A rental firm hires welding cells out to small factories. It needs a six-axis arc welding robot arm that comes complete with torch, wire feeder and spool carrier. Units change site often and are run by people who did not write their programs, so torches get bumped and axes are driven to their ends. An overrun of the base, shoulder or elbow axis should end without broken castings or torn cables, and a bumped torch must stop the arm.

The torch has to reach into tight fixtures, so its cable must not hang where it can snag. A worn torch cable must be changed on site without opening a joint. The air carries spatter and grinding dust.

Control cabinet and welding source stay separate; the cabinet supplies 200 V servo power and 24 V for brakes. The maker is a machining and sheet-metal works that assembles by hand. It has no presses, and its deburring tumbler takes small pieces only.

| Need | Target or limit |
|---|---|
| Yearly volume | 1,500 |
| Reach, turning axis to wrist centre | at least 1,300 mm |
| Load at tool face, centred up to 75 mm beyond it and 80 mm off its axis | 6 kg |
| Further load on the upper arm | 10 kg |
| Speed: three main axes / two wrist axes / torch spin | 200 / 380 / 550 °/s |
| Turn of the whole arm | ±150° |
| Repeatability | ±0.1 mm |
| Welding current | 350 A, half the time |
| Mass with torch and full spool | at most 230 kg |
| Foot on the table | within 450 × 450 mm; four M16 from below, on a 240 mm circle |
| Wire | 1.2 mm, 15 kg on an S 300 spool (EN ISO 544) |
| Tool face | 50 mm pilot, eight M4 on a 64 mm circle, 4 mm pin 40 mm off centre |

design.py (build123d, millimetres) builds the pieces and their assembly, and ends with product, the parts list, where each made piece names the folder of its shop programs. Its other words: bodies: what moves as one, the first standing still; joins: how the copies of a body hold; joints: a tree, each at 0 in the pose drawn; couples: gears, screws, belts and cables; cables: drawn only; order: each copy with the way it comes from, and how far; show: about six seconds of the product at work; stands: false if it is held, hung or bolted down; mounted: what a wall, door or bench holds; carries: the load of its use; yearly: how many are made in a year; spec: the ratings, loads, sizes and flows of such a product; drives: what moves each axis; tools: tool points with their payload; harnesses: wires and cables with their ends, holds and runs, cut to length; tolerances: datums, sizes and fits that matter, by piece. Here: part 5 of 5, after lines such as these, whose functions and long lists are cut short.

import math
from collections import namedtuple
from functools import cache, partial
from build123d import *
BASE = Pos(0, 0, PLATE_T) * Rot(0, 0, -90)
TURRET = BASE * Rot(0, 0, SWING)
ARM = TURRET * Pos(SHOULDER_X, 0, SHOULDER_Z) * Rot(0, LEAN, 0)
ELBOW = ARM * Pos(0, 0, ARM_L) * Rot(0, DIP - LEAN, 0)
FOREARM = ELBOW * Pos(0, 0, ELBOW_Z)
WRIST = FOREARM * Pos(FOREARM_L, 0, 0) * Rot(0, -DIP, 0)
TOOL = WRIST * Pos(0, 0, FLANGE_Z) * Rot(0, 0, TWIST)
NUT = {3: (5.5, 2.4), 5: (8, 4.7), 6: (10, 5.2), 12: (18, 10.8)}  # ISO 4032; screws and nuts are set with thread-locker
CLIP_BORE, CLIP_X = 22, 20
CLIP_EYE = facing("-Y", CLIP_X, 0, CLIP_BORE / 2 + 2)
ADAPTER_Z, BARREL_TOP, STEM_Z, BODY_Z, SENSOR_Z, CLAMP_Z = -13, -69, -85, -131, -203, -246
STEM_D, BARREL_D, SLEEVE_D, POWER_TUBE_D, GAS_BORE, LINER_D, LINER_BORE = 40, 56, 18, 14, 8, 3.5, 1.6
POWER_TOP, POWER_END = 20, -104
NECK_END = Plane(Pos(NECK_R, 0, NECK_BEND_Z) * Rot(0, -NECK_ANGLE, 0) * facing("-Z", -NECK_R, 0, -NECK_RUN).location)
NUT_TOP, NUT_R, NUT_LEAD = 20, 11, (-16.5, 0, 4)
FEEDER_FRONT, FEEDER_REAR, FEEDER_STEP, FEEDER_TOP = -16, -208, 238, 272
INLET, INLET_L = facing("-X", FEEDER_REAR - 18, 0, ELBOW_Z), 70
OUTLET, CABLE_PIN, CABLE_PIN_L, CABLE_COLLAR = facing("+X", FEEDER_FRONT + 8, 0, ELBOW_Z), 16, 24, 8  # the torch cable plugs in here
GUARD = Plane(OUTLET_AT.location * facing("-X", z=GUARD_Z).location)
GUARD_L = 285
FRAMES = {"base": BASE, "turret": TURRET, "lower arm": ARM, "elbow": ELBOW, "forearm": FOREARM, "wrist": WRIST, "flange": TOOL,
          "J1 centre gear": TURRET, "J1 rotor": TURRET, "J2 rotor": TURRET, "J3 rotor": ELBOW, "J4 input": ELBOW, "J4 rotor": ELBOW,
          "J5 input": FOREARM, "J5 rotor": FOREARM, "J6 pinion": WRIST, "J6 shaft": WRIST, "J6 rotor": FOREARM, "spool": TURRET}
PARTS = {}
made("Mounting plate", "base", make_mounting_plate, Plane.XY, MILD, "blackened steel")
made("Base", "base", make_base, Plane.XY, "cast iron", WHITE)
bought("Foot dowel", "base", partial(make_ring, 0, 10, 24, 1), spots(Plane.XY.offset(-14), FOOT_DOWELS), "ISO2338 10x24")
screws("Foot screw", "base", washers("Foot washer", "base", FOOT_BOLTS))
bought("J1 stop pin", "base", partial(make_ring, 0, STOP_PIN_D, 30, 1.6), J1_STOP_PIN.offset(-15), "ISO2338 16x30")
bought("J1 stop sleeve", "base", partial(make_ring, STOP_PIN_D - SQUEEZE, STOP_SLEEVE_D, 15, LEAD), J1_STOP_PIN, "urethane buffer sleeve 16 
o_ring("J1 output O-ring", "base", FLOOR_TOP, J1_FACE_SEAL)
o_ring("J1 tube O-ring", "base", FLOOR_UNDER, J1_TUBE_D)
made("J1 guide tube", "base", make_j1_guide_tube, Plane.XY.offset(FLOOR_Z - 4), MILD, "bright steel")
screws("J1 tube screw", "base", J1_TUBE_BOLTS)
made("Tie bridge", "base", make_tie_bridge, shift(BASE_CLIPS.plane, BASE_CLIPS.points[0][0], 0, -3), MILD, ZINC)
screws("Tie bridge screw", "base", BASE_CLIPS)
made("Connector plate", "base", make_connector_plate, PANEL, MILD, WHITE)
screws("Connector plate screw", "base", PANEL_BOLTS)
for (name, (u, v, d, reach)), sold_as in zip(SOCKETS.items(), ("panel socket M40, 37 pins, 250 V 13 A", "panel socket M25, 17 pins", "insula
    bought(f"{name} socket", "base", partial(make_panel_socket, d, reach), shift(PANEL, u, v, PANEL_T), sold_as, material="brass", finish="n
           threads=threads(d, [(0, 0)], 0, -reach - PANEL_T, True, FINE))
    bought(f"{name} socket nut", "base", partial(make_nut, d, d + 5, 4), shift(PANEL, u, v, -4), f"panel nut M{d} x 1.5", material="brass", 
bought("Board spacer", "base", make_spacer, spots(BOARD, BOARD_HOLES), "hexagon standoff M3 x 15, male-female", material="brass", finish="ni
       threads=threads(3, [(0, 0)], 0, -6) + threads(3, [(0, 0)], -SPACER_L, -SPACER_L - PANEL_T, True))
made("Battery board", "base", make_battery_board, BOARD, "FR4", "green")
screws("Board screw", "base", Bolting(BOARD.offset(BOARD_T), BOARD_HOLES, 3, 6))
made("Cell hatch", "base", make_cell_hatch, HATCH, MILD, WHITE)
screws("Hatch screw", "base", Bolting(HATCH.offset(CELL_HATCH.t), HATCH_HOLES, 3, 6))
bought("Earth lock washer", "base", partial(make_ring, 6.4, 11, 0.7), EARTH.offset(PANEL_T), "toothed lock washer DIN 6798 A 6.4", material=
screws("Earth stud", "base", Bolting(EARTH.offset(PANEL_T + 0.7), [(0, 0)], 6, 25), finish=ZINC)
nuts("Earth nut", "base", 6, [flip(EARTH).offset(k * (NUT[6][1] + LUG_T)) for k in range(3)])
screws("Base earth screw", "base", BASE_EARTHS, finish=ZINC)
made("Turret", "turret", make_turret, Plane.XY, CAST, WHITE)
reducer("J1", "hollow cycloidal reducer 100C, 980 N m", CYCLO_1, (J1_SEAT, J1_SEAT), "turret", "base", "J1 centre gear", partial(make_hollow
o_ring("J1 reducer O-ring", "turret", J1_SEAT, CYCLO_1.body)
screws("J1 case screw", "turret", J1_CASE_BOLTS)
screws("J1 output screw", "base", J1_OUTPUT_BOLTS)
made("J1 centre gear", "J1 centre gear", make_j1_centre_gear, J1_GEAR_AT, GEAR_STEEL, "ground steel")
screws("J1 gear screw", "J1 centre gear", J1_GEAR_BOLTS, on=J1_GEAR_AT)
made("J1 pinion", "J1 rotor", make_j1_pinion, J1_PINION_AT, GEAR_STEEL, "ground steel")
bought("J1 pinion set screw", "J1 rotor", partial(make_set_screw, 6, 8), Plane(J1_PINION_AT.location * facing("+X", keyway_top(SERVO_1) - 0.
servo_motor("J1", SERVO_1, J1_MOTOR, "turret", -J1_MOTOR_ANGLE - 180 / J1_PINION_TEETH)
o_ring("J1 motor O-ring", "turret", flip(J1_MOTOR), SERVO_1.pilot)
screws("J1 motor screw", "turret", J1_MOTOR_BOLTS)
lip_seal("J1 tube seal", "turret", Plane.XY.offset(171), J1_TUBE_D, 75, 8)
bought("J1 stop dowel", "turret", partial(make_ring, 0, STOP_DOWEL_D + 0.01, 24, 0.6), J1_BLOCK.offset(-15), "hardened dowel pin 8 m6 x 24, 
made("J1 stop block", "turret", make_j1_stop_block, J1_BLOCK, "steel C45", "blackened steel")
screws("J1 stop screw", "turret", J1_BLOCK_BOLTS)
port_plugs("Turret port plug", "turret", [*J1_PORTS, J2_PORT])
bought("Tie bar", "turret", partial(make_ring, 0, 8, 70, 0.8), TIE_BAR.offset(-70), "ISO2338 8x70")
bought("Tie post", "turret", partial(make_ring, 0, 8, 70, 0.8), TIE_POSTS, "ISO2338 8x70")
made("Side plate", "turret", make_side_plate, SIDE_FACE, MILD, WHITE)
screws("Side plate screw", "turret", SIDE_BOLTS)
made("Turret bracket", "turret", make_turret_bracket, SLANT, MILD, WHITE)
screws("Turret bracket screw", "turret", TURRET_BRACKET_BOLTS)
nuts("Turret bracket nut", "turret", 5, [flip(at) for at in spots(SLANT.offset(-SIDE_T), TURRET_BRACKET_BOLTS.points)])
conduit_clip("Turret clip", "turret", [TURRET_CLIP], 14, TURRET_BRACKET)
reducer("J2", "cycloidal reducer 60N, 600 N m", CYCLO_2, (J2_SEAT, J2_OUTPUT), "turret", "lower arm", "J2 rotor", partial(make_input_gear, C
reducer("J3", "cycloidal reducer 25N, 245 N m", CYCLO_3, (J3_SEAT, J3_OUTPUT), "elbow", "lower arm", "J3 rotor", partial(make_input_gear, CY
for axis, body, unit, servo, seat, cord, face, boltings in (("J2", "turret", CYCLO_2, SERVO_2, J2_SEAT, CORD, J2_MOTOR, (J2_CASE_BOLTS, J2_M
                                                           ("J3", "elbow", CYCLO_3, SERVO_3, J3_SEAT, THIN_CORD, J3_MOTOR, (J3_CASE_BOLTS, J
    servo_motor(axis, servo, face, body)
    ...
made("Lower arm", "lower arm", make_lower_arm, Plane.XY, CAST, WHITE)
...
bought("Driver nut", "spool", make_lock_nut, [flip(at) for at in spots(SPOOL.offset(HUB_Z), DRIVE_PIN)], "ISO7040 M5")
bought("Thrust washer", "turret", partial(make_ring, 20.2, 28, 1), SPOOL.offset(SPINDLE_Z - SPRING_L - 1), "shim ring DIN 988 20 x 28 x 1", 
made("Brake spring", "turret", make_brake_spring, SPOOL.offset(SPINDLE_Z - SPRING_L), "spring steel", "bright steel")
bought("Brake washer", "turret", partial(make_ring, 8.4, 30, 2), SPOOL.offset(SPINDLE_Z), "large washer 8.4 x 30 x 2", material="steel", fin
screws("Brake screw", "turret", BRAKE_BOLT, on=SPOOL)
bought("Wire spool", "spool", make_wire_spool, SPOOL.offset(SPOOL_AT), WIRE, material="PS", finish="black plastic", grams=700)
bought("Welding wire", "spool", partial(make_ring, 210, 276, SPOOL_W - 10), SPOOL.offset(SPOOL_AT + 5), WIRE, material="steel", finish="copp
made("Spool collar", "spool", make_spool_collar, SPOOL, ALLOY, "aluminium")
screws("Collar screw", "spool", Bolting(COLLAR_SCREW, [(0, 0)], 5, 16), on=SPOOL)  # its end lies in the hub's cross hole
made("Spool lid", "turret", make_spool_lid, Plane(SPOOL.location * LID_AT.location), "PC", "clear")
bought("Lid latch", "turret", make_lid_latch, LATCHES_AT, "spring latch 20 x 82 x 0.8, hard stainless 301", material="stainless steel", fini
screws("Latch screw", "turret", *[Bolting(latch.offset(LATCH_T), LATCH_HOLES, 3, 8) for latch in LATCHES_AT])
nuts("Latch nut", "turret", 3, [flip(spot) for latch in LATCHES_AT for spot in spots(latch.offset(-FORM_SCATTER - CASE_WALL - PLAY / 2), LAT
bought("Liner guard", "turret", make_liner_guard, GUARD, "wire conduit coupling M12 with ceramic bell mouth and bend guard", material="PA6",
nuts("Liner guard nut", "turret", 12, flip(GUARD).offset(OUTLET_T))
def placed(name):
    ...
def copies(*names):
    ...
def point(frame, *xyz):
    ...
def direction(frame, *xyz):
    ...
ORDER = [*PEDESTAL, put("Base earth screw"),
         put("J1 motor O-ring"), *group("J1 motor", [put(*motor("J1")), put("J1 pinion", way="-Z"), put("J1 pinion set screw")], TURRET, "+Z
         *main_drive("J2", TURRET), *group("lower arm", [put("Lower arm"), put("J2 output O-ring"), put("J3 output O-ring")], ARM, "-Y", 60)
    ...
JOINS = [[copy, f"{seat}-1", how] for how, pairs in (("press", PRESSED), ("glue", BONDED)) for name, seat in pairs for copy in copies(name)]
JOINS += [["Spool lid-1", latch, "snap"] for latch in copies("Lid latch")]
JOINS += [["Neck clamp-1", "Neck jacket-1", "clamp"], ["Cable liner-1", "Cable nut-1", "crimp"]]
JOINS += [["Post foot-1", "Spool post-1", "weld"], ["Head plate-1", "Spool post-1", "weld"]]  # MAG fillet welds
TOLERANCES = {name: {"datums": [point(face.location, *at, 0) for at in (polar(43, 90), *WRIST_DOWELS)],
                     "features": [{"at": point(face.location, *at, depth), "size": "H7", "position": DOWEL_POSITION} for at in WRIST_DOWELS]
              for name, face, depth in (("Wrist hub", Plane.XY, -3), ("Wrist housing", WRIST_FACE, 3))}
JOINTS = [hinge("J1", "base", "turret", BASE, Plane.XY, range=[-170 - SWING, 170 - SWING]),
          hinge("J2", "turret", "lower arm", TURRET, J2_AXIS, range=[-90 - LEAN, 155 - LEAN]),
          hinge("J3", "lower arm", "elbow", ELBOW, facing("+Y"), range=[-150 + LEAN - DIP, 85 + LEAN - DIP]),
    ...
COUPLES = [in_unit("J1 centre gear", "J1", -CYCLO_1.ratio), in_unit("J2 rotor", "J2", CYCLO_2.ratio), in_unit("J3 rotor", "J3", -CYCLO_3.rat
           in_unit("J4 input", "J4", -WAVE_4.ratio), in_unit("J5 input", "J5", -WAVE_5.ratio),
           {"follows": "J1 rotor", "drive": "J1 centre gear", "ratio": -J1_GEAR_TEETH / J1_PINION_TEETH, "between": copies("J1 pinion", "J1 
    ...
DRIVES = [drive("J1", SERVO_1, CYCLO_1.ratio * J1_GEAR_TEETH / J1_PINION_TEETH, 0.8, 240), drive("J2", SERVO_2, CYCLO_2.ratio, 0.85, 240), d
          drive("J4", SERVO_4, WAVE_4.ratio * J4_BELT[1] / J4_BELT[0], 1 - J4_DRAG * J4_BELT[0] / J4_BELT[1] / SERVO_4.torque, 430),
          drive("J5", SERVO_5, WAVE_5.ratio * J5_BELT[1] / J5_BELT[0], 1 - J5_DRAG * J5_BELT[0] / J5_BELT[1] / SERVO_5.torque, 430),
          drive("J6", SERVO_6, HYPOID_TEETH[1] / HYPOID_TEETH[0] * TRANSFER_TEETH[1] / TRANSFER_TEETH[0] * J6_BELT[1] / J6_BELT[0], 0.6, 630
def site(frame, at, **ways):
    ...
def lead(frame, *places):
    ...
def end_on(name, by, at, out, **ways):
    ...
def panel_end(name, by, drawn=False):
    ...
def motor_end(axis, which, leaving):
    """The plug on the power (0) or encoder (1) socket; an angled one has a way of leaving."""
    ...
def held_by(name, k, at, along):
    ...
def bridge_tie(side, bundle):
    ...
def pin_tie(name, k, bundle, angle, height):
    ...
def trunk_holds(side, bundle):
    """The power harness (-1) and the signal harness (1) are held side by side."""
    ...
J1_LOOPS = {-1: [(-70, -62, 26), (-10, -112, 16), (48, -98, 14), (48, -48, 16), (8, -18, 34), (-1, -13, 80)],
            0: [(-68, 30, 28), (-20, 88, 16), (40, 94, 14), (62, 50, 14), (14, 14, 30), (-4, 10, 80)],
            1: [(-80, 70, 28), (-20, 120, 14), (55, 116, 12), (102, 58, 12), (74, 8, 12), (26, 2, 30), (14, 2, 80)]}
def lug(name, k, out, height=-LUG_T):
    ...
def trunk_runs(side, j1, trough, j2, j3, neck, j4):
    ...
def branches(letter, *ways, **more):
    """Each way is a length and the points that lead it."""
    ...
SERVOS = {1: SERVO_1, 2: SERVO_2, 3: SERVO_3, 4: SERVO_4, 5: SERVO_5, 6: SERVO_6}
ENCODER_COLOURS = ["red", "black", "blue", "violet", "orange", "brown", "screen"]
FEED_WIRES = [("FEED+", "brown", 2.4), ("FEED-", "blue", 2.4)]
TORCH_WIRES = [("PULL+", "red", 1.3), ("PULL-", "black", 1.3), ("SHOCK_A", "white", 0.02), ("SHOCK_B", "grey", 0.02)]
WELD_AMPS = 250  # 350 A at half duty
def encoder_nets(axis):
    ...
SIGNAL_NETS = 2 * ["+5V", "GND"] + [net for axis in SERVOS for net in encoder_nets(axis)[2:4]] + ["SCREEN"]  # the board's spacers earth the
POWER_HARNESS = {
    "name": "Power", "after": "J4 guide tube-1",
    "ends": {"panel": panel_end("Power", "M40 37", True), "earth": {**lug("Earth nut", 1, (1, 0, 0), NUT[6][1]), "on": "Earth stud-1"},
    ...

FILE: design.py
EARTH_HARNESS = {
    "name": "Earth strap", "after": "J4 guide tube-1", "ends": {"base": lug("Base earth screw", 1, (-0.6, 1, 0)), "plate": {**lug("Earth nut", 2, (-0.3, -1, 0), NUT[6][1]), "on": "Earth stud-1"}},
    "runs": [["base", 110, *lead(BASE, (-232, -106, 50), (-246, -106, 32), (-258, -102, 50)), "plate"]], "wires": [["PE", "base.1", "plate.1", "4 mm2 flex green-yellow"]]}
SIGNAL_HARNESS = {
    "name": "Signal", "after": "J4 guide tube-1",
    "ends": {"low": {"board": "Battery board-1", "ref": "J2"}, "high": {"board": "Battery board-1", "ref": "J3"},
             **{f"e{axis}": motor_end(axis, 1, leaving) for axis, leaving in zip(SERVOS, ((1, 0, 0), (-1, 0, 0), (1, 0, 0), (1, 1, 0), (0, -2, 1), (0, 1, 0)))}},
    "holds": trunk_holds(1, 13),
    "runs": [["low", 200, "base"], ["high", 195, "base"], *trunk_runs(1, 660, 73, 470, 376, 215, 425),
             *branches("e", (180, (-18, -86, 255), (-45, -55, 300)), (425, (-8, -88, 255), (-8, -45, 315), (0, 60, 340), (70, 122, 335)), (170,), (170,),
                       (205, (338, -15, 84), (340, -60, 78), (340, -85, 100), (342, -60, 122), (345, -25, 112)), (185, (334, 8, 105), (312, 16, 124), (285, 14, 105), (298, 10, 80), (322, 0, 88)))],
    "cables": [{"kind": "6x0.08 screened robot cable, twisted pairs", "d": 4.2, "from": "low" if axis < 3 else "high", "to": f"e{axis}",
                "cores": [[net, str(7 * (axis - (1 if axis < 3 else 3)) + k + 1), str(k + 1), colour, 0.08] for k, (net, colour) in enumerate(zip(encoder_nets(axis), ENCODER_COLOURS))]} for axis in SERVOS]}
PANEL_HARNESS = {
    "name": "Panel", "after": "Board screw-1", "ends": {"panel": panel_end("Signal", "M23 17", True), "board": {"board": "Battery board-1", "ref": "J1"}},
    "runs": [{"via": ["panel", 90, *lead(BASE, (-225, 76, 62)), "board"], "cover": "twisted"}],
    "wires": [[net, f"panel.{k + 1}", f"board.{k + 1}", "AWG26 " + ("grey" if net == "SCREEN" else ENCODER_COLOURS[k % 2 + 2 * (k > 3)]), 0.25] for k, net in enumerate(SIGNAL_NETS)]}
# Its loop over J3 is dressed forward, so that it folds beside the two conduits, and not into them, as the elbow swings back
WELDING_HARNESS = {
    "name": "Welding", "after": "Inlet guard-1",
    "ends": {"current in": panel_end("Welding", "screw"), "gas in": panel_end("Gas", "fitting"), "control in": panel_end("Feeder", "M17 8", True),
             **{name: end_on("Feeder frame", by, (x, y, FEEDER_STEP), (0, 0, 1)) for name, by, x, y in (("current", "screw", -32, 16), ("gas", "fitting", -52, 20), ("control", "Micro-Fit 2x3", -46, 2))}},
    "holds": {"base": bridge_tie(0, 21), "post": pin_tie("Tie post", 2, CLIP_BORE, -80, 52), "fan": site(ELBOW, (-40, 6, 296), along=(0, 0.4, -1)),
              **{f"clip {k + 1}": held_by(*clip, CLIP_EYE.origin, (0, 1, 0)) for k, clip in enumerate((("Turret clip", 1), ("Arm clip", 1), ("Arm clip", 2), ("Chest clip", 1), ("Chest clip", 2)))}},
    "runs": [["current in", 187, *lead(BASE, (-205, -22, 88)), "base"], ["gas in", 188, *lead(BASE, (-205, 6, 85)), "base"],
             ["control in", 195, *lead(BASE, (-205, 70, 22)), "base"],
             {"via": ["base", 570, *lead(BASE, *J1_LOOPS[0]), *lead(TURRET, (-10, 0, 170)), "post"], "cover": "braid"},
             {"via": ["post", 290, *lead(TURRET, (-128, -75, 212), (-125, -150, 192), (-85, -183, 200)),
                      "clip 1", 470, *lead(TURRET, (-22, -238, 345), (25, -242, 435), (90, -226, 520)), "clip 2", 267, *lead(ARM, (-24, -203, 320)),
                      "clip 3", 450, *lead(ARM, (-39, -216, 545), (-17, -230, 604), (50, -208, 642)), "clip 4", 128, "clip 5", 385,
                      *lead(ELBOW, (72, -192, 285), (38, -182, 335), (-5, -115, 366), (-35, -48, 348)), "fan"], "cover": "spiral"},
             ["fan", 60, "current"], ["fan", 64, "gas"], ["fan", 53, "control"]],
    "wires": [["WELD", f"current in.{k}", f"current.{k}", "35 mm2 silicone black", WELD_AMPS / 2] for k in (1, 2)],
    "cables": [{"kind": "black PU hose 6x4", "d": 6, "from": "gas in", "to": "gas"},
               {"kind": "6x0.34 robot cable", "d": 5.8, "from": "control in", "to": "control",
                "cores": [[net, str(k + 1), str(k + 1), colour, amps] for k, (net, colour, amps) in enumerate(FEED_WIRES + TORCH_WIRES)]}]}
# Nothing grips it between its two ends, so that all of its length takes up the twist of J4 and J6
TORCH_HARNESS = {
    "name": "Torch cable", "after": "Inlet guard-1",
    "ends": {"feeder": end_on("Cable plug", "mould", OUTLET.offset(CABLE_COLLAR).origin, (1, 0, 0)), "torch": end_on("Cable nut", "mould", (0, 0, NUT_TOP), (0, 0, 1))},
    "runs": [{"via": ["feeder", 755, *lead(FOREARM, (270, 0, -8), (340, 8, 4), (425, 30, 42), (505, 28, 68), (585, 10, 56)), *lead(WRIST, (0, 0, -5)), "torch"], "cover": "sleeve"}],
    "wires": [["WELD", f"feeder.{k}", f"torch.{k}", "35 mm2 silicone black", WELD_AMPS / 2] for k in (1, 2)]
    + [[net, f"feeder.{k}", f"torch.{k}", f"AWG24 silicone {colour}", amps] for k, (net, colour, amps) in enumerate(TORCH_WIRES, 3)],
    "cables": [{"kind": "black PU hose 7.5x5 for the gas, round the wire's steel liner", "d": 7.5, "from": "feeder", "to": "torch"}]}
PULL_HARNESS = {
    "name": "Pull drive", "after": "Pull drive screw-1",
    "ends": {"cable": end_on("Cable boot", "lead", NUT_LEAD, (0, 0, -1), row=(0, 1, 0)),
             "drive": {**end_on("Pull drive", "JST PH 4", (-24.5, 0, BARREL_TOP), (0, 0, 1), row=(0, 1, 0)), "fitted_in_place": True}},
    "runs": [["cable", 92, *lead(TOOL, (-19, 0, 6), (-23, 0, -14)), "drive"]],
    "cables": [{"kind": "4x0.2 robot cable", "d": 4, "from": "cable", "to": "drive", "cores": [[net, str(k + 1), str(k + 1), colour, amps] for k, (net, colour, amps) in enumerate(TORCH_WIRES)]}]}
SENSOR_HARNESS = {
    "name": "Shock sensor", "after": "Shock sensor-1",
    "ends": {"drive": end_on("Pull drive", "JST PH 2", (48, 0, -138), (0, 0, -1), row=(0, 1, 0)), "sensor": end_on("Shock sensor", "lead", (31, 0, -155), (1, 0, 0), row=(0, 1, 0))},
    "runs": [{"via": ["drive", 28, "sensor"], "cover": "sleeve"}],
    "wires": [[net, f"drive.{k + 1}", f"sensor.{k + 1}", f"AWG24 flex {colour}", amps] for k, (net, colour, amps) in enumerate(TORCH_WIRES[2:])]}
FEED_HARNESS = {
    "name": "Feeder motor", "after": "Feeder motor screw-1",
    "ends": {"feeder": end_on("Feeder frame", "Mini-Fit 2x1", (-175, 30, 203), (0, 1, 0), row=(0, 0, 1)), "motor": end_on("Feeder motor", "lead", (-131, 85, 203), (-1, 0, 0), row=(0, 0, 1))},
    "runs": [{"via": ["feeder", 68, "motor"], "cover": "sleeve"}],
    "wires": [[net, f"feeder.{k}", f"motor.{k}", f"AWG20 flex {colour}", amps] for k, (net, colour, amps) in enumerate(FEED_WIRES, 1)]}
HARNESSES = [POWER_HARNESS, EARTH_HARNESS, SIGNAL_HARNESS, PANEL_HARNESS, WELDING_HARNESS, TORCH_HARNESS, FEED_HARNESS, PULL_HARNESS, SENSOR_HARNESS]


def passing(body, at, way):
    return [body, point(FRAMES[body], *at), direction(FRAMES[body], *way)]


# Supplies, all from the controller's cabinet and the welding source, which hold the drivers, the brake relays and the stop circuit:
#   200 V three-phase, one amplifier for each motor, 6 / 9 / 4.8 / 2.6 / 1.6 / 0.9 A and up to 2.7 times that for seconds: harness Power, pins 1 to 4 of each motor
#   24 V, 0.5 A for each brake, through a relay that the stop circuit drops together with the amplifiers: harness Power, pins 5 and 6
#   5 V, 0.5 A for the six encoders, each with a data pair to its amplifier: harnesses Panel and Signal; 3.6 V from the battery board's cell keeps their counts
#   42 V, 2.4 A for the feeder's motor, 48 V, 1.3 A for the pull drive, 24 V for the shock sensor's contact in the stop circuit: harnesses Welding, Feeder motor, Torch cable, Pull drive and Shock sensor
#   up to 36 V, 350 A at half duty for the arc: harnesses Welding and Torch cable, then power tube, neck and contact tip; it returns through the work
#   Fuses and the gas valve are in cabinet and welding source; earth reaches each motor, and so its casting, on its pin 4, the connector plate on its stud, and base and lower arm on their earth screws.
LINER_END = passing("elbow", (-405, -28, 178), (80, 28, 42))
CABLES = [{"d": 10, "finish": "#1f66d8 plastic",  # the welding wire's conduit, 2000 long: its ends are 1810 apart at most over the ranges of J2 and J3
           "through": [passing("turret", GUARD.offset(GUARD_L).origin, GUARD.z_dir), passing("turret", (-960, 305, 1005), (-75, -15, 60)), passing("turret", (-1060, 255, 1190), (10, -25, 100)),
                       passing("turret", (-900, 190, 1325), (100, -28, 35)), passing("turret", (-300, 5, 1412), (100, -25, 2)), LINER_END]},
          {"d": 17, "finish": "black rubber", "through": [LINER_END, passing("elbow", INLET.offset(INLET_L).origin, (1, 0, 0))]},  # its stiffener
          {"d": 42, "finish": "black rubber",  # the torch cable's two spatter sleeves, of black leather
           "through": [passing("forearm", (284, 2, -2), (1, 0, 0.1)), passing("forearm", (345, 10, 14), (1, 0.2, 0.5)), passing("forearm", (420, 36, 56), (60, 14, 30))]},
          {"d": 56, "finish": "black rubber",
           "through": [passing("forearm", (405, 40, 54), (60, 10, 30)), passing("forearm", (475, 38, 80), (1, -0.2, 0.15)), passing("forearm", (575, 8, 74), (1, -0.25, -0.6)), passing("wrist", (0, 0, -16), (0, 0, -1))]}]

if __name__ == "__main__":
    assembly = Compound(children=[
        *placed("Mounting plate"),  # Mounting plate
        *placed("Base"),  # Base
        *placed("Foot dowel"),  # Foot dowel
        *placed("Foot washer"),  # Foot washer
        *placed("Foot screw"),  # Foot screw
        *placed("J1 stop pin"),  # J1 stop pin
        *placed("J1 stop sleeve"),  # J1 stop sleeve
        *placed("J1 output O-ring"),  # J1 output O-ring
        *placed("J1 tube O-ring"),  # J1 tube O-ring
        *placed("J1 guide tube"),  # J1 guide tube
        *placed("J1 tube screw"),  # J1 tube screw
        *placed("Tie bridge"),  # Tie bridge
        *placed("Tie bridge screw"),  # Tie bridge screw
        *placed("Connector plate"),  # Connector plate
        *placed("Connector plate screw"),  # Connector plate screw
        *placed("Power socket"),  # Power socket
        *placed("Power socket nut"),  # Power socket nut
        *placed("Signal socket"),  # Signal socket
        *placed("Signal socket nut"),  # Signal socket nut
        *placed("Welding socket"),  # Welding socket
        *placed("Welding socket nut"),  # Welding socket nut
        *placed("Gas socket"),  # Gas socket
        *placed("Gas socket nut"),  # Gas socket nut
        *placed("Feeder socket"),  # Feeder socket
        *placed("Feeder socket nut"),  # Feeder socket nut
        *placed("Board spacer"),  # Board spacer
        *placed("Battery board"),  # Battery board
        *placed("Board screw"),  # Board screw
        *placed("Cell hatch"),  # Cell hatch
        *placed("Hatch screw"),  # Hatch screw
        *placed("Earth lock washer"),  # Earth lock washer
        *placed("Earth stud"),  # Earth stud
        *placed("Earth nut"),  # Earth nut
        *placed("Base earth screw"),  # Base earth screw
        *placed("Turret"),  # Turret
        *placed("J1 reducer case"),  # J1 reducer case
        *placed("J1 reducer output"),  # J1 reducer output
        *placed("J1 reducer input"),  # J1 reducer input
        *placed("J1 reducer O-ring"),  # J1 reducer O-ring
        *placed("J1 case screw"),  # J1 case screw
        *placed("J1 output screw"),  # J1 output screw
        *placed("J1 centre gear"),  # J1 centre gear
        *placed("J1 gear screw"),  # J1 gear screw
        *placed("J1 pinion"),  # J1 pinion
        *placed("J1 pinion set screw"),  # J1 pinion set screw
        *placed("J1 motor stator"),  # J1 motor stator
        *placed("J1 motor brake"),  # J1 motor brake
        *placed("J1 motor encoder"),  # J1 motor encoder
        *placed("J1 motor rotor"),  # J1 motor rotor
        *placed("J1 motor seal"),  # J1 motor seal
        *placed("J1 motor O-ring"),  # J1 motor O-ring
        *placed("J1 motor screw"),  # J1 motor screw
        *placed("J1 tube seal"),  # J1 tube seal
        *placed("J1 stop dowel"),  # J1 stop dowel
        *placed("J1 stop block"),  # J1 stop block
        *placed("J1 stop screw"),  # J1 stop screw
        *placed("Turret port plug"),  # Turret port plug
        *placed("Tie bar"),  # Tie bar
        *placed("Tie post"),  # Tie post
        *placed("Side plate"),  # Side plate
        *placed("Side plate screw"),  # Side plate screw
        *placed("Turret bracket"),  # Turret bracket
        *placed("Turret bracket screw"),  # Turret bracket screw
        *placed("Turret bracket nut"),  # Turret bracket nut
        *placed("Turret clip"),  # Turret clip
        *placed("Turret clip screw"),  # Turret clip screw
        *placed("Turret clip nut"),  # Turret clip nut
        *placed("J2 reducer case"),  # J2 reducer case
        *placed("J2 reducer output"),  # J2 reducer output
        *placed("J2 reducer input"),  # J2 reducer input
        *placed("J3 reducer case"),  # J3 reducer case
        *placed("J3 reducer output"),  # J3 reducer output
        *placed("J3 reducer input"),  # J3 reducer input
        *placed("J2 motor stator"),  # J2 motor stator
        *placed("J2 motor brake"),  # J2 motor brake
        *placed("J2 motor encoder"),  # J2 motor encoder
        *placed("J2 motor rotor"),  # J2 motor rotor
        *placed("J2 motor seal"),  # J2 motor seal
        *placed("J2 reducer O-ring"),  # J2 reducer O-ring
        *placed("J2 motor O-ring"),  # J2 motor O-ring
        *placed("J2 input screw"),  # J2 input screw
        *placed("J2 case screw"),  # J2 case screw
        *placed("J2 motor screw"),  # J2 motor screw
        *placed("J2 output washer"),  # J2 output washer
        *placed("J2 output screw"),  # J2 output screw
        *placed("J3 motor stator"),  # J3 motor stator
        *placed("J3 motor brake"),  # J3 motor brake
        *placed("J3 motor encoder"),  # J3 motor encoder
        *placed("J3 motor rotor"),  # J3 motor rotor
        *placed("J3 motor seal"),  # J3 motor seal
        *placed("J3 reducer O-ring"),  # J3 reducer O-ring
        *placed("J3 motor O-ring"),  # J3 motor O-ring
        *placed("J3 input screw"),  # J3 input screw
        *placed("J3 case screw"),  # J3 case screw
        *placed("J3 motor screw"),  # J3 motor screw
        *placed("J3 output washer"),  # J3 output washer
        *placed("J3 output screw"),  # J3 output screw
        *placed("Lower arm"),  # Lower arm
        *placed("J2 output O-ring"),  # J2 output O-ring
        *placed("J3 output O-ring"),  # J3 output O-ring
        *placed("Grease plug"),  # Grease plug
        *placed("Front buffer"),  # Front buffer
        *placed("Rear buffer"),  # Rear buffer
        *placed("Elbow buffer"),  # Elbow buffer
        *placed("Twin clamp"),  # Twin clamp
        *placed("Twin clamp screw"),  # Twin clamp screw
        *placed("Arm earth screw"),  # Arm earth screw
        *placed("Arm cover"),  # Arm cover
        *placed("Arm cover screw"),  # Arm cover screw
        *placed("Arm bracket"),  # Arm bracket
        *placed("Arm bracket screw"),  # Arm bracket screw
        *placed("Arm bracket nut"),  # Arm bracket nut
        *placed("Arm clip"),  # Arm clip
        *placed("Arm clip screw"),  # Arm clip screw
        *placed("Arm clip nut"),  # Arm clip nut
        *placed("Elbow housing"),  # Elbow housing
        *placed("Chest cover"),  # Chest cover
        *placed("Chest cover screw"),  # Chest cover screw
        *placed("Cable entry"),  # Cable entry
        *placed("Neck grommet"),  # Neck grommet
        *placed("Rear grommet"),  # Rear grommet
        *placed("Elbow port plug"),  # Elbow port plug
        *placed("Sight plug"),  # Sight plug
        *placed("J4 reducer case"),  # J4 reducer case
        *placed("J4 reducer output"),  # J4 reducer output
        *placed("J4 reducer input"),  # J4 reducer input
        *placed("J4 case screw"),  # J4 case screw
        *placed("J4 output washer"),  # J4 output washer
        *placed("J4 output screw"),  # J4 output screw
        *placed("J4 pulley"),  # J4 pulley
        *placed("J4 pulley screw"),  # J4 pulley screw
        *placed("J4 motor stator"),  # J4 motor stator
        *placed("J4 motor brake"),  # J4 motor brake
        *placed("J4 motor encoder"),  # J4 motor encoder
        *placed("J4 motor rotor"),  # J4 motor rotor
        *placed("J4 motor plate"),  # J4 motor plate
        *placed("J4 motor screw"),  # J4 motor screw
        *placed("J4 plate screw"),  # J4 plate screw
        *placed("J4 motor pulley"),  # J4 motor pulley
        *placed("J4 pulley set screw"),  # J4 pulley set screw
        *placed("J4 belt"),  # J4 belt
        *placed("J4 belt cover"),  # J4 belt cover
        *placed("J4 belt cover screw"),  # J4 belt cover screw
        *placed("Chest clip"),  # Chest clip
        *placed("Chest clip screw"),  # Chest clip screw
        *placed("Forearm"),  # Forearm
        *placed("J4 guide tube"),  # J4 guide tube
        *placed("Forearm grommet"),  # Forearm grommet
        *placed("Forearm cover"),  # Forearm cover
        *placed("Forearm cover screw"),  # Forearm cover screw
        *placed("J5 reducer case"),  # J5 reducer case
        *placed("J5 reducer output"),  # J5 reducer output
        *placed("J5 reducer input"),  # J5 reducer input
        *placed("J5 ring"),  # J5 ring
        *placed("J5 case screw"),  # J5 case screw
        *placed("J5 pulley"),  # J5 pulley
        *placed("J5 pulley screw"),  # J5 pulley screw
        *placed("Wrist motor plate"),  # Wrist motor plate
        *placed("J5 motor stator"),  # J5 motor stator
        *placed("J5 motor brake"),  # J5 motor brake
        *placed("J5 motor encoder"),  # J5 motor encoder
        *placed("J5 motor rotor"),  # J5 motor rotor
        *placed("J5 motor screw"),  # J5 motor screw
        *placed("J5 plate screw"),  # J5 plate screw
        *placed("J5 motor pulley"),  # J5 motor pulley
        *placed("J5 pulley set screw"),  # J5 pulley set screw
        *placed("J5 belt"),  # J5 belt
        *placed("J6 motor stator"),  # J6 motor stator
        *placed("J6 motor brake"),  # J6 motor brake
        *placed("J6 motor encoder"),  # J6 motor encoder
        *placed("J6 motor rotor"),  # J6 motor rotor
        *placed("J6 motor screw"),  # J6 motor screw
        *placed("J6 plate screw"),  # J6 plate screw
        *placed("J6 motor pulley"),  # J6 motor pulley
        *placed("J6 pulley set screw"),  # J6 pulley set screw
        *placed("J6 belt"),  # J6 belt
        *placed("Wrist hub"),  # Wrist hub
        *placed("J5 output screw"),  # J5 output screw
        *placed("Wrist housing"),  # Wrist housing
        *placed("Wrist screw"),  # Wrist screw
        *placed("Wrist dowel"),  # Wrist dowel
        *placed("Cross shaft"),  # Cross shaft
        *placed("Transfer gear"),  # Transfer gear
        *placed("Hub bearing inner ring"),  # Hub bearing inner ring
        *placed("Hub bearing outer ring"),  # Hub bearing outer ring
        *placed("Pulley bearing inner ring"),  # Pulley bearing inner ring
        *placed("Pulley bearing outer ring"),  # Pulley bearing outer ring
        *placed("J6 pulley"),  # J6 pulley
        *placed("Cross shaft set screw"),  # Cross shaft set screw
        *placed("Transfer pinion"),  # Transfer pinion
        *placed("Hypoid pinion"),  # Hypoid pinion
        *placed("Pinion bearing inner ring"),  # Pinion bearing inner ring
        *placed("Pinion bearing outer ring"),  # Pinion bearing outer ring
        *placed("Tail bearing inner ring"),  # Tail bearing inner ring
        *placed("Tail bearing outer ring"),  # Tail bearing outer ring
        *placed("Pinion nut"),  # Pinion nut
        *placed("Pinion shim"),  # Pinion shim
        *placed("Preload shim"),  # Preload shim
        *placed("Backlash shim"),  # Backlash shim
        *placed("Hypoid ring"),  # Hypoid ring
        *placed("Hypoid ring screw"),  # Hypoid ring screw
        *placed("J6 bearing inner ring"),  # J6 bearing inner ring
        *placed("J6 bearing outer ring"),  # J6 bearing outer ring
        *placed("J6 bearing ring"),  # J6 bearing ring
        *placed("J6 ring screw"),  # J6 ring screw
        *placed("J6 upper seal"),  # J6 upper seal
        *placed("J6 lower seal"),  # J6 lower seal
        *placed("Tool flange"),  # Tool flange
        *placed("Tool dowel"),  # Tool dowel
        *placed("Torch adapter"),  # Torch adapter
        *placed("Tool screw"),  # Tool screw
        *placed("Torch body"),  # Torch body
        *placed("Torch body screw"),  # Torch body screw
        *placed("Torch bush"),  # Torch bush
        *placed("Power tube"),  # Power tube
        *placed("Cable nut"),  # Cable nut
        *placed("Cable liner"),  # Cable liner

        *placed("Cable lock nut"),  # Cable lock nut
        *placed("Cable boot"),  # Cable boot
        *placed("Pull drive"),  # Pull drive
        *placed("Drive insulator"),  # Drive insulator
        *placed("Drive core"),  # Drive core
        *placed("Pull drive screw"),  # Pull drive screw
        *placed("Shock sensor"),  # Shock sensor
        *placed("Sensor insulator"),  # Sensor insulator
        *placed("Sensor core"),  # Sensor core
        *placed("Drive contact band"),  # Drive contact band
        *placed("Drive O-ring"),  # Drive O-ring
        *placed("Sensor contact band"),  # Sensor contact band
        *placed("Sensor O-ring"),  # Sensor O-ring
        *placed("Neck contact band"),  # Neck contact band
        *placed("Neck O-ring"),  # Neck O-ring
        *placed("Sensor set screw"),  # Sensor set screw
        *placed("Neck clamp"),  # Neck clamp
        *placed("Clamp set screw"),  # Clamp set screw
        *placed("Neck key"),  # Neck key
        *placed("Neck screw"),  # Neck screw
        *placed("Torch neck"),  # Torch neck
        *placed("Neck sleeve"),  # Neck sleeve
        *placed("Neck jacket"),  # Neck jacket
        *placed("Neck liner"),  # Neck liner
        *placed("Gas diffuser"),  # Gas diffuser
        *placed("Contact tip"),  # Contact tip
        *placed("Nozzle insulator"),  # Nozzle insulator
        *placed("Gas nozzle"),  # Gas nozzle
        *placed("Feeder shelf"),  # Feeder shelf
        *placed("Shelf screw"),  # Shelf screw
        *placed("Feeder frame"),  # Feeder frame
        *placed("Cable plug"),  # Cable plug
        *placed("Cable plug screw"),  # Cable plug screw
        *placed("Feeder motor"),  # Feeder motor
        *placed("Feeder motor screw"),  # Feeder motor screw
        *placed("Feeder window"),  # Feeder window
        *placed("Window screw"),  # Window screw
        *placed("Inlet guard"),  # Inlet guard
        *placed("Feeder screw"),  # Feeder screw
        *placed("Spool post"),  # Spool post
        *placed("Post foot"),  # Post foot
        *placed("Head plate"),  # Head plate
        *placed("Post screw"),  # Post screw
        *placed("Outlet arm"),  # Outlet arm
        *placed("Spool case"),  # Spool case
        *placed("Spool case screw"),  # Spool case screw
        *placed("Spool case washer"),  # Spool case washer
        *placed("Spool case nut"),  # Spool case nut
        *placed("Spool spindle"),  # Spool spindle
        *placed("Spindle screw"),  # Spindle screw
        *placed("Friction washer"),  # Friction washer
        *placed("Spool hub"),  # Spool hub
        *placed("Driver screw"),  # Driver screw
        *placed("Driver nut"),  # Driver nut
        *placed("Thrust washer"),  # Thrust washer
        *placed("Brake spring"),  # Brake spring
        *placed("Brake washer"),  # Brake washer
        *placed("Brake screw"),  # Brake screw
        *placed("Wire spool"),  # Wire spool
        *placed("Welding wire"),  # Welding wire
        *placed("Spool collar"),  # Spool collar
        *placed("Collar screw"),  # Collar screw
        *placed("Spool lid"),  # Spool lid
        *placed("Lid latch"),  # Lid latch
        *placed("Latch screw"),  # Latch screw
        *placed("Latch nut"),  # Latch nut
        *placed("Liner guard"),  # Liner guard
        *placed("Liner guard nut"),  # Liner guard nut
    ])

WELD_PATH = [(-11, 22, -14, -23, -7, 79), (-17, 10, 0, -25, -11, 32), (-16, -3, 18, -27, -15, -22), (-6, -7, 28, -28, -17, -84),
             (3, 3, 21, -28, -17, -143), (4, 16, 3, -26, -13, -191), (-2, 24, -12, -24, -8, -232)]
CLEANING_POSE = (55, -15, -15, 40, 15, -60)


def move_to(angles, seconds, **more):
    return {"move": {f"J{axis}": angle for axis, angle in zip(SERVOS, angles)}, "seconds": seconds, **more}


product = {
    "name": "FD-B6 arc welding robot",
    "yearly": 1500,
    "pieces": {name: part.entry for name, part in PARTS.items()},
    "bodies": {body: copies(*[name for name, part in PARTS.items() if part.body == body]) for body in FRAMES},
    "joins": JOINS,
    "joints": JOINTS,
    "couples": COUPLES,
    "drives": DRIVES,
    "tools": [{"on": "Tool flange-1", "at": point(TOOL, 0, 0, 0), "payload_kg": 6}],
    "carries": [{"on": ["Tool flange-1"], "newtons": 60}, {"on": ["Elbow housing-1"], "newtons": 100}],
    "harnesses": HARNESSES,
    "cables": CABLES,
    "order": ORDER,
    "tolerances": TOLERANCES,
    "show": [move_to(WELD_PATH[0], 1), *[move_to(angles, 0.5, steady=True) for angles in WELD_PATH[1:]], move_to(CLEANING_POSE, 1.2), move_to(6 * [0], 1)],
    "stands": False,
    "mounted": ["Mounting plate-1"],
    # 145 kg of robot; plate 30, full spool with its post and case 21, feeder 5 and torch 3 are estimates
    "spec": {"grams": 204000, "flows": [{"of": "shielding gas", "bar": 0.5, "in": point(TOOL, 0, (GAS_BORE + LINER_D) / 4, POWER_TOP - 10), "out": point(TOOL * NECK_END.location, 7, 0, 50), "bore": 2}]},
}
